**Magnetic bead rack for 0.5 mL tubes**

**Who and why**
- Molecular biology labs separate magnetic beads from liquid in small tubes. They need a passive bench rack that holds the tubes beside magnets while liquid is pipetted off.
- 500 a year; mid-priced.

**Tubes it must take**
- 16 snap-cap tubes: 7.9 mm outside, 30 to 31.5 mm long, wall 0.8 mm, tapering over the lowest 12.5 mm to a 4 mm tip.
- Rim 10 mm across, 1 mm thick. Cap 10.5 mm across and 1 mm thick, tab reaching 7.5 mm from its centre, hinge 8.5 mm from the tube's axis.

**Use**
- Samples of 50 to 500 microlitres; beads gathered within 90 s.
- The last liquid can be drawn from the tip without disturbing the beads.
- Beads and liquid level visible from the side.
- Tubes drop in and lift out singly, one-handed, without the rack following.
- At least 8 mm of tube and cap stands clear for gloved fingers.
- With every tube facing the same way, all caps can be open together.
- Caps are pressed shut in the rack: 70 N down on any one, without tipping or damage.

**Limits**
- Empty: at most 190 x 60 x 40 mm and 400 g.
- Stray field below 0.5 mT at 200 mm.

**Environment**
- 4 to 80 °C, cold room to drying cabinet.
- Wiped with water, mild detergent or 70% ethanol; no crevices that hold liquid.

## Design

**What the tube and the pipette ask for**

The beads must collect on one wall, above the tip, where the user can see them. The magnet therefore belongs beside the tube and close to it, because the pull fades quickly with distance. The opposite wall stays free for the pipette.

From the tube's inside shape, 0.5 mL stands about 22.6 mm above the tip. The side must be open to at least that height. The largest load is a thumb closing a cap, 70 N straight down.

**Two rows back to back**

A single row of sixteen crowds the tubes. Within 190 mm the pitch is at most (190 − 10.5) / 15 = 12 mm, which leaves 1.5 mm between caps and nothing for end material. A solid block with sixteen bores is compact but hides the beads.

I choose two rows of eight on either side of a central spine that carries the magnets. Both rows are open to view from outside. A 20 mm pitch leaves 9.5 mm between closed caps and gives a rack 170 mm long.

The section is an I: a base for the tips, a spine for the magnets and a top plate to guide the tubes. The base is 50 mm wide and 5 mm thick, the spine 9 mm thick, and the top plate 34 mm wide and 3.5 mm thick. The frame is 28 mm high, or 31 mm on its feet.

The height follows from the fingers. In a 33 mm frame a 30 mm tube would stand only 3 mm proud with its cap; here it stands 30 + 1 − 23 = 8 mm proud. The plate then covers the level of a 0.5 mL sample, so a 4 mm sight slot runs from each hole out through the plate's edge. It is narrower than the tube, which stays guided.

**Where the tube stops**

The tube could hang by its rim or stand on its tip. Hung by the rim, a 31.5 mm tube would put its tip 1.5 mm lower against the magnet than a 30 mm one, and a thin plastic rim would take the thumb's push. Standing on the base fixes the tip height for both lengths. The 30 mm tube still has 6 mm free under its rim.

The push then goes into the base. Taking only a 10 mm wide strip as a cantilever from the spine, 70 N × 6.7 mm = 469 N·mm. Divided by 10 × 5²/6 = 41.7 mm³, that is about 11 MPa. Even if one foot carries the whole push, 14 mm from the spine, the same strip sees about 24 MPa, far below the yield of 6061-T6.

**Magnets and their height**

Each place gets a block 15 mm tall, 10 mm wide and 5 mm thick, magnetised through its thickness. It runs from 4 to 19 mm above the tube's tip. About 20 microlitres lie below its lower edge, so the pipette can reach the last liquid under the beads.

One thick magnet per pair of tubes would also work. It would have to be 14 mm thick to reach both rows, against 10 mm for two blocks, and would turn the spine into a row of windows. Two blocks leave a 3.8 mm web between their pockets. Unlike poles face each other through it, so each pair pulls itself onto its beds, with an estimated 15 N. Every second pair is reversed so that the stray fields largely cancel.

The grade is N48H. I estimate 0.48 T at the tube. A thin block is easily weakened by heat, so I judge it at 80 °C, the upper limit. There its own reverse field is an estimated 640 kA/m, against a knee near 765 for this grade and near 495 for plain N50. Plain N50 would lose strength for good.

**Row spacing and open caps**

Each magnet stands 2.5 mm proud of the spine, so its face is 7.0 mm from the centre plane. Adding 0.25 mm of gap and the tube's radius of 3.95 mm puts each row at 11.2 mm.

The hinges slant across the rack, 30 degrees off square to the rows. A front cap then opens between two rear tubes. Its centre comes 11.46 mm from the nearest rear tube's axis, and two cap radii take 10.5 mm, so just under 1 mm is free. With thinner, flush magnets in the same spine the rows would close up, that distance would fall to 8.9 mm, and the caps would clash.

Loose tubes also sway. The mouth of a 31.5 mm tube can move up to about 0.45 mm toward that neighbour. If both do so, 11.46 − 0.91 = 10.55 mm remains. An open cap beside an open tube's rim takes 5.25 + 5 = 10.25 mm, so 0.3 mm is still free.

**Holding a loose tube near its magnet**

The holes are 8.1 mm, with a 0.5 mm lead-in. That leaves 3 mm of guiding wall. In an upright hole with its sight slot the tube could swing 3.8 degrees away, opening the gap at the top of its taper to about 0.8 mm.

I lean each hole 2 degrees, running down toward the spine. An upright tube keeps about 0.1 mm of play and drops in freely. It can lean onto its magnet but swings only about 2.1 degrees away, to a gap of about 0.6 mm at the same height. A lean of 4 degrees would leave an upright tube almost no play.

**One piece of aluminium**

The frame must not divert the field, so ordinary steel is out. Its volume is about 81 cm³. In stainless steel that is some 640 g, over the limit. Acetal is light enough but bonds poorly to epoxy. Aluminium 6061-T6 gives about 220 g and takes a wipe-clean anodised finish.

An extrusion die suits an I-section, but the holes and pockets would still need machining, and whether 500 a year would carry the die isn't worked out yet. I mill the frame from flat bar in four set-ups: top, underside and each flank. About two thirds of the bar becomes chips, which I accept in exchange for having no joints.

Milling asks for channels open at both ends, 0.5 mm root fillets to match the cutter's corner, and R1.6 pocket corners for a 3 mm cutter. That cutter needs a relieved neck, as the pockets end 0.1 mm below the top plate. The leaning holes are drilled and reamed in a jig, and the sight slots are then milled out from them. Tumbling and anodising follow.

**Pockets that place the magnets**

Each pocket is 10.8 x 15.8 mm and 2.6 mm deep. That leaves 0.4 mm of epoxy round the magnet and 0.1 mm under it, set by spacer grains. The rounded pocket corners stop the magnet from straying more than about 0.15 mm sideways. The 24.5 − 5 − 19 = 0.5 mm between each magnet and the top plate would hold liquid, so it is filled too. The epoxy is wiped flush, so no crevice stays open.

**Bought parts and assembly**

The magnets are bought nickel-plated and magnetised. The four feet are bought self-adhesive rubber, 10 mm across and 3 mm high. They sit 76 mm from the centre along the rack and 18.5 mm across it. That is outside the tube rows and beyond the outer edge of the end caps, at 70 + 5.25 = 75.25 mm, so a thumb's push falls between the feet. With feet at 67.5 mm, a push on that edge would give 70 × 7.75 = 543 N·mm against the rack's own 3.0 × 67.5 = 203 N·mm, and could lift the far end.

1. Degrease the frame and hold it in a non-magnetic fixture.
2. Put epoxy in two opposite pockets. Hold the front magnet in, then let its partner in on a plastic pusher.
3. Continue pair by pair, reversing each against the last. Fill the gap above each magnet up to the top plate. Wipe flush and cure.
4. Stick on the feet. Try a tube and measure the field at all sixteen places.

**Check against the brief**

- **16 tubes of 30 to 31.5 mm:** met in number and length, with two rows of eight and 6 mm free under the shortest tube's rim. Dropping in rests on about 0.1 mm of play, so the holes must be gauged after anodising and tried with real tubes.
- **Size:** met, 170 x 50 x 31 mm against 190 x 60 x 40 mm.
- **Mass:** met, 311 g against 400 g: frame 220 g, sixteen magnets at 5.6 g, and the feet.
- **Beads gathered in 90 s:** to be tested. Even on an upright tube, the taper opens the gap to about 1.6 mm at the magnet's lower edge, so 50 microlitre samples are the hard case. Tolerances can add up to an estimated 0.25 mm.
- **Last liquid from the tip:** to be tested; the magnet ends 4 mm above the tip, but beads can gather a little below its edge.
- **Visibility:** met, each row from its own side. The opening is 19.5 mm high, and the sight slots carry the view on to 23 mm; 0.5 mL reaches 22.6 mm.
- **Lifting out without the rack following:** to be tested. The rack weighs 3.0 N, against an estimated pull of under 0.1 N.
- **8 mm of grip:** met at nominal size only, with nothing to spare on the shortest tube. A 30 mm tube stands 8 mm proud with its cap, a 31.5 mm one 9.5 mm. The 23 mm from the base to the top of the plate must be toleranced downward only, or reduced.
- **All caps open:** not secured. There is just under 1 mm free between upright tubes and 0.3 mm between tubes swayed together, but only if the user sets the hinges at the slant. Nothing in the rack holds that angle, and 5 degrees nearer to square the front caps clash with the rear rims. Between swayed tubes about 1 degree is enough for them to touch. The frame needs a stop that sets the hinges, or a thicker spine that moves the rows apart.
- **70 N on a cap:** met for the rack, not yet shown for the tube. The base sees at most about 24 MPa, against a yield of about 275 MPa, and the foot centres lie 76 − 75.25 = 0.75 mm beyond the outer edge of the end caps, so a push there doesn't tip the rack. Across it, the cap tabs reach 11.2 + 5.5 × cos 30° + 2 = 18.0 mm, inside the feet at 18.5 mm. Whether the push dents the tube's rounded tip is to be tested.
- **Stray field:** to be tested; estimated under 0.1 mT at 175 mm.
- **4 to 80 °C:** to be tested, for the magnets and the epoxy.
- **Cleaning:** the anodised frame and plated magnets stand the listed liquids; the epoxy and the feet's adhesive are to be tested in ethanol. Bleach attacks aluminium, and the rack can't be autoclaved.
- **Cost:** not costed. The milling, anodising and magnets have to be priced at 500 a year before a mid-range price can be confirmed.

Two more limits remain. Thinner makes of tube stand looser and farther from the magnet. Nothing locks the tubes if the rack is tipped to pour.

design.py (build123d, millimetres) builds the pieces and their assembly, and ends with product, the parts list, where each made piece names the folder of its shop programs. Its other words: bodies: what moves as one, the first standing still; joins: how the copies of a body hold; joints: a tree, each at 0 in the pose drawn; holds_by: the pair that keeps a setting, or hand, or load; loose: taken away before the rest moves; order: each copy with the way it comes from, and how far; show: about six seconds of the product at work; prop: only held or worked on; in_place: wound, tied or threaded where it sits; carries: the load of its use; yearly: how many are made in a year; spec: the ratings, loads, sizes and flows of such a product; turn: leaves its place by turning; fills: oil, gas, sand, potting or vacuum in a vessel, not drawn.

FILE: design.py
"""Magnetic separation rack for sixteen 0.5 mL tubes."""
from math import radians, tan

from build123d import *


# Frame: base, spine and top plate in one piece
LENGTH, HEIGHT = 170, 28                            # a tube of 30 and its cap stand 8 clear
BASE_W, BASE_T, BASE_R = 50, 5, 12
TOP_W, TOP_T, TOP_R = 34, 3.5, 5
SPINE_T, ROOT_R = 9, 0.5
EDGE = 0.3                                          # chamfer on the outside edges

# Places: one row on each side of the spine
PER_ROW, PITCH, ROW_Y = 8, 20, 11.2
HOLE_D, LEAD_IN = 8.1, 0.5
SIGHT_W = 4                                         # slot from each hole through the plate's edge, shows a full tube's level
# Each hole runs down toward the spine. An upright tube keeps half of its play and drops in freely;
# its tip can lean to the magnet but only a little away from it
HOLE_LEAN = 2
GUIDE_Z = HEIGHT - (TOP_T + LEAD_IN) / 2            # middle of a hole's wall, where its axis crosses the tube's
MOUTH_Y = ROW_Y + (TOP_T - LEAD_IN) / 2 * tan(radians(HOLE_LEAN))
PLACE_X = [(i - (PER_ROW - 1) / 2) * PITCH for i in range(PER_ROW)]
HOLES = [Location((x, side * ROW_Y, GUIDE_Z), (-side * HOLE_LEAN, 0, 0)) for side in (-1, 1) for x in PLACE_X]

# Block magnets, magnetised through their thickness
MAGNET_W, MAGNET_H, MAGNET_R, MAGNET_PROUD = 10, 15, 0.5, 2.5
MAGNET_Z = 16.5                                     # centre, above the frame's underside
MAGNET_T = 5                                        # half of it lies in the spine
GLUE_BED = 0.1                                      # under a magnet, kept by spacer grains in the epoxy
GLUE_GAP = 0.4                                      # round a magnet, filled with epoxy flush with the spine, and above it up to the top plate
POCKET_R = 1.6                                      # these corners centre the magnet
POCKET_W, POCKET_H = MAGNET_W + 2 * GLUE_GAP, MAGNET_H + 2 * GLUE_GAP
POCKET_DEPTH = MAGNET_T - MAGNET_PROUD + GLUE_BED

# Self-adhesive rubber feet
FOOT_D, SOLE_D, SOLE_R, FOOT_H = 10, 8.4, 1, 3
FOOT_X, FOOT_Y = 76, 18.5                           # beyond the outer edge of the end caps

# Snap-cap tube of 0.5 to 0.6 mL, which stands on the base; its hinge lies toward +x
TUBE_D, TUBE_L = 7.9, 31.5                          # a long make; the standard tube of 30 stands 1.5 lower, its rim still free
TUBE_WALL = 0.8
CONE_L, TIP_D, TIP_R = 12.5, 4, 2
RIM_D, RIM_T = 10, 1
TICK_Z, TICK_TURN = (9, 13, 16, 19), 45             # 0.1 to 0.4 mL
TICK_L, TICK_W, TICK_DEPTH = 2.5, 0.3, 0.1
CAP_D, CAP_T, TAB_REACH, TAB_R = 10.5, 1, 7.5, 2
DIMPLE_D, DIMPLE_DEPTH = 5, 0.2
PLUG_L, PLUG_WALL, PLUG_LEAD, PLUG_PRESS = 2, 0.4, 0.2, 0.18   # seals the mouth
HINGE_REACH, STRAP_W, STRAP_T = 8.5, 3, 0.35
STREAK_W, STREAK_H, STREAK_T, STREAK_Z = 5.6, 17, 0.6, 11      # beads on the wall
# Both rows are loaded the same way round: the front caps open between the rear tubes,
# the rear caps open outward, and no tube is turned once its beads have gathered
HINGE_TURN = 120
LIFT, CAP_OPEN = 30, 180                            # travel of a tube and of its cap


def make_frame():
    with BuildPart() as frame:
        with BuildSketch():
            RectangleRounded(LENGTH, BASE_W, BASE_R)
        extrude(amount=BASE_T)
        with BuildSketch(Plane.XY.offset(HEIGHT)):
            RectangleRounded(LENGTH, TOP_W, TOP_R)
        extrude(amount=-TOP_T)
        with BuildSketch():
            Rectangle(LENGTH, SPINE_T)
        extrude(amount=HEIGHT)
        fillet(frame.edges().filter_by(Axis.X).filter_by_position(Axis.Y, -SPINE_T / 2, SPINE_T / 2), ROOT_R)
        chamfer(frame.edges().filter_by(Axis.Y), EDGE)      # runs on round both plates and the spine
        with Locations(HOLES):
            Cylinder(HOLE_D / 2, 2 * TOP_T, mode=Mode.SUBTRACT)
        with Locations((0, 0, HEIGHT)), GridLocations(PITCH, 2 * MOUTH_Y, PER_ROW, 2):
            CounterSinkHole(HOLE_D / 2 - LEAD_IN, HOLE_D / 2 + LEAD_IN, TOP_T, 90)
        with Locations((0, 0, HEIGHT)), GridLocations(PITCH, TOP_W, PER_ROW, 2):
            Box(SIGHT_W, TOP_W - 2 * ROW_Y, 3 * TOP_T, mode=Mode.SUBTRACT)
        for side in (1, -1):
            with BuildSketch(Plane.XZ.offset(side * (SPINE_T / 2 + ROOT_R))):      # cuts through the upper root fillet
                with Locations([(x, MAGNET_Z) for x in PLACE_X]):
                    RectangleRounded(POCKET_W, POCKET_H, POCKET_R)
            extrude(amount=-side * (POCKET_DEPTH + ROOT_R), mode=Mode.SUBTRACT)
    return frame.part


def make_magnet():
    """Its north pole faces +y."""
    with BuildPart() as magnet:
        Box(MAGNET_W, MAGNET_T, MAGNET_H)
        fillet(magnet.edges(), MAGNET_R)
    return magnet.part


def make_foot():
    with BuildPart() as foot:
        Cone(SOLE_D / 2, FOOT_D / 2, FOOT_H, align=(Align.CENTER, Align.CENTER, Align.MAX))
        fillet(foot.edges().sort_by(Axis.Z)[0], SOLE_R)
    return foot.part


def tube_form(inset=0):
    """The tube's outside as a solid, or what lies inset under it."""
    r = TUBE_D / 2 - inset
    with BuildPart() as form:
        with BuildSketch(Plane.XZ) as half:
            Polygon((0, inset), (TIP_D / 2 - inset, inset), (r, CONE_L), (r, TUBE_L), (0, TUBE_L), align=None)
            fillet(half.vertices().group_by(Axis.Y)[0].sort_by(Axis.X)[-1], TIP_R - inset)
        revolve(axis=Axis.Z)
    return form.part


def hinge_strap(keep):
    """The lower or upper half of the living hinge, about the tube's mouth."""
    with BuildPart() as strap:
        with BuildSketch(Plane.XZ):
            SlotOverall(2 * HINGE_REACH, RIM_T + CAP_T)
            SlotOverall(2 * (HINGE_REACH - STRAP_T), RIM_T + CAP_T - 2 * STRAP_T, mode=Mode.SUBTRACT)
        extrude(amount=STRAP_W / 2, both=True)
        split(bisect_by=Plane.YZ.offset(TUBE_D / 2))
        split(bisect_by=Plane.XY, keep=keep)
    return strap.part


def make_tube():
    with BuildPart() as tube:
        add(tube_form())
        with BuildSketch(Plane.YZ.rotated((0, 0, TICK_TURN))), Locations([(0, z) for z in TICK_Z]):
            Rectangle(TICK_L, TICK_W)
        extrude(amount=TUBE_D, mode=Mode.SUBTRACT)
        add(tube_form(TICK_DEPTH))
        with Locations((0, 0, TUBE_L)):
            Cylinder(RIM_D / 2, RIM_T, align=(Align.CENTER, Align.CENTER, Align.MAX))
            add(hinge_strap(Keep.BOTTOM))
        add(tube_form(TUBE_WALL), mode=Mode.SUBTRACT)
    return tube.part


def make_cap():
    plug_r = (TUBE_D + PLUG_PRESS) / 2 - TUBE_WALL
    with BuildPart() as cap:
        with BuildSketch():
            Circle(CAP_D / 2)
            with Locations((TAB_R - TAB_REACH, 0)):         # thumb tab
                Circle(TAB_R)
            make_hull()
        extrude(amount=CAP_T)
        with Locations((0, 0, CAP_T)):
            Hole(DIMPLE_D / 2, DIMPLE_DEPTH)
        with BuildSketch():
            Circle(plug_r)
            Circle(plug_r - PLUG_WALL, mode=Mode.SUBTRACT)
        extrude(amount=-PLUG_L)
        chamfer(cap.edges().group_by(Axis.Z)[0].sort_by(SortBy.RADIUS)[-1], PLUG_LEAD)
        add(hinge_strap(Keep.TOP))
    return cap.part


def make_beads():
    """The streak of magnetic beads on the tube's wall, toward +y."""
    with BuildPart() as beads:
        with BuildSketch(Plane.XZ), Locations((0, STREAK_Z)):
            SlotOverall(STREAK_H, STREAK_W, rotation=90)
        extrude(amount=-TUBE_D)
        add(tube_form(TUBE_WALL), mode=Mode.INTERSECT)
        with Locations((0, -STREAK_T, 0)):
            add(tube_form(TUBE_WALL), mode=Mode.SUBTRACT)
    return beads.part


# The front row first, from left to right; the rear magnets stand back to back with the front ones
# Each pair attracts through the spine, and every second pair is reversed, so that the stray fields cancel
MAGNET_Y = SPINE_T / 2 + MAGNET_PROUD - MAGNET_T / 2
MAGNETS = [Location((x, side * MAGNET_Y, FOOT_H + MAGNET_Z), i % 2 * 180) for side in (-1, 1) for i, x in enumerate(PLACE_X)]
FEET = [Location((x, y, FOOT_H)) for y in (-FOOT_Y, FOOT_Y) for x in (-FOOT_X, FOOT_X)]
TIPS = [Location((x, y, FOOT_H + BASE_T), turn) for y, turn in ((-ROW_Y, 0), (ROW_Y, 180)) for x in PLACE_X]
TUBES = [Location(tip.position, HINGE_TURN) for tip in TIPS]
CAPS = [tube * Pos(Z=TUBE_L) for tube in TUBES]

if __name__ == "__main__":
    magnet, foot, tube, cap, beads = make_magnet(), make_foot(), make_tube(), make_cap(), make_beads()
    assembly = Compound(children=[
        Location((0, 0, FOOT_H)) * make_frame(),  # Frame-1
        *[place * magnet for place in MAGNETS],  # Magnet
        *[place * foot for place in FEET],  # Foot
        *[place * tube for place in TUBES],  # Tube
        *[place * cap for place in CAPS],  # Cap
        *[place * beads for place in TIPS],  # Beads
    ])


def on_cap(n, x, y=0, z=0):
    """A point given about the mouth of tube n, in the product's frame."""
    return list((CAPS[n - 1] * Pos(x, y, z)).position)


PLACES = range(1, 2 * PER_ROW + 1)
THUMB = 70      # newtons on a cap, which its tube passes to the base
TUBE = "0.5 mL snap-cap microcentrifuge tube"

product = {
    "name": "16-place magnetic separation rack for 0.5 mL tubes",
    "yearly": 500,
    "pieces": {
        "Frame": {"folder": "frame", "material": "aluminium 6061-T6", "finish": "satin anodised aluminium"},
        # N48H is a stock grade that gives about 0.48 T at the tube and keeps it after 80 C with no steel behind it
        "Magnet": {"bought": f"block magnet NdFeB N48H {MAGNET_H} x {MAGNET_W} x {MAGNET_T}, edges R{MAGNET_R}, nickel plated",
                   "material": "magnet NdFeB", "finish": "nickel", "grams": 5.6},
        "Foot": {"bought": f"FOOT {FOOT_D}x{FOOT_H}", "finish": "black rubber"},
        "Tube": {"bought": TUBE, "material": "PP medical", "finish": "clear", "grams": 0.5, "prop": True},
        "Cap": {"bought": TUBE, "material": "PP medical", "finish": "clear", "grams": 0.1, "prop": True},
        "Beads": {"bought": "magnetic beads", "finish": "#5a3428 plastic", "grams": 0.05, "prop": True},
    },
    "bodies": {"rack": ["Frame-1"],
               **{f"tube {n}": [f"Tube-{n}", f"Beads-{n}"] for n in PLACES},
               **{f"cap {n}": [f"Cap-{n}"] for n in PLACES}},
    "joins": [*[[f"Magnet-{n}", "Frame-1", "glue"] for n in PLACES],      # epoxy
              *[[f"Foot-{n}", "Frame-1", "glue"] for n in range(1, len(FEET) + 1)]],      # their own adhesive
    "joints": [*[{"name": f"lift {n}", "type": "turn-slide", "on": "rack", "moves": f"tube {n}", "at": on_cap(n, 0),
                  "axis": [0, 0, 1], "range": {"slide": [0, LIFT], "turn": [-180, 180]}, "loose": True} for n in PLACES],
               *[{"name": f"open {n}", "type": "hinge", "on": f"tube {n}", "moves": f"cap {n}", "at": on_cap(n, HINGE_REACH),
                  "axis": list(CAPS[n - 1].y_axis.direction), "range": [0, CAP_OPEN], "holds_by": [f"Cap-{n}", f"Tube-{n}"]}
                 for n in PLACES]],
    "order": [{"put": ["Frame-1"]},
              # Pair by pair, each magnet let in on a plastic pusher; a pair holds itself with 15 N while the epoxy cures
              *[{"put": [f"Magnet-{n + row}"], "from": [0, side, 0], "travel": 30}
                for n in PLACES[:PER_ROW] for row, side in ((0, -1), (PER_ROW, 1))],
              {"put": [f"Foot-{n}" for n in range(1, len(FEET) + 1)], "from": [0, 0, -1], "travel": 10},
              *[step for n in PLACES for step in (
                  {"group": f"sample {n}", "steps": [{"put": [f"Tube-{n}", f"Cap-{n}"]}, {"put": [f"Beads-{n}"], "in_place": "poured"}]},
                  {"put": [f"@sample {n}"], "from": [0, 0, 1], "travel": 40})]],
    "show": [{"move": {f"lift {n}.slide": LIFT for n in (1, 3, 5)}, "seconds": 1},
             *[{"move": {f"lift {n}.slide": 0}, "seconds": 0.6} for n in (1, 3, 5)],
             {"move": {f"open {n}": CAP_OPEN for n in PLACES}, "seconds": 1.6},
             {"move": {f"open {n}": 0 for n in PLACES}, "seconds": 1.6}],
    "fills": [{"in": f"Tube-{n}", "of": "water", "litres": 0.0004} for n in PLACES],
    "carries": [{"on": ["Frame-1"], "newtons": THUMB}],
    "spec": {
        "size": [LENGTH, BASE_W, FOOT_H + HEIGHT], "grams": 311,    # empty
        "loads": [{"on": "Frame-1", "newtons": THUMB, "way": [0, 0, -1], "at": list(TIPS[0].position)}],
        "mates": [["Frame-1", "tube 0.5 hole"]],
        "wetted": ["Tube-1", "Cap-1"], "meets": ["water", "ethanol"], "range_c": [4, 80],
        "acts": [
            {"act": "tube into hole", "joint": "lift 1.slide", "from": LIFT, "to": 0, "grip": "Cap-1", "at": on_cap(1, 0, CAP_D / 2, CAP_T / 2),
             "hold": "Frame-1", "by": [["Tube-1", "Frame-1"], "Magnet-1", "pull on the beads"],
             "curve": [[LIFT, -0.01], [18, -0.02], [11, -0.03], [3, 0], [0, 0.02]], "source": "worked"},
            {"act": "snap cap open", "joint": "open 1", "from": 0, "to": CAP_OPEN, "grip": "Cap-1", "at": on_cap(1, -TAB_REACH),
             "hold": "Tube-1", "by": [["Cap-1", "Tube-1"], "living hinge"],
             "curve": [[0, 0], [1, 26], [5, 20], [11, 0.3], [CAP_OPEN, 0.5]], "source": "worked"},
            {"act": "snap cap close", "joint": "open 1", "from": CAP_OPEN, "to": 0, "grip": "Cap-1", "at": on_cap(1, 0, 0, CAP_T),
             "hold": "Tube-1", "by": [["Cap-1", "Tube-1"], "living hinge"],
             "curve": [[CAP_OPEN, 0.1], [11, 0.5], [5, 30], [1, 45], [0, 45]], "source": "worked"},
            {"act": "tube from hole", "joint": "lift 1.slide", "from": 0, "to": LIFT, "grip": "Cap-1", "at": on_cap(1, 0, CAP_D / 2, CAP_T / 2),
             "hold": "Frame-1", "by": [["Tube-1", "Frame-1"], "Magnet-1", "pull on the beads"],
             "curve": [[0, 0.04], [6, 0.06], [12, 0.04], [18, 0.02], [LIFT, 0.01]], "source": "worked"},
            {"act": "lift", "mate": "bench", "grip": "Frame-1", "at": [0, 0, FOOT_H + HEIGHT - TOP_T / 2],
             "by": ["weight"], "curve": [[0, 3.2], [50, 3.2]], "source": "worked"}]},
}
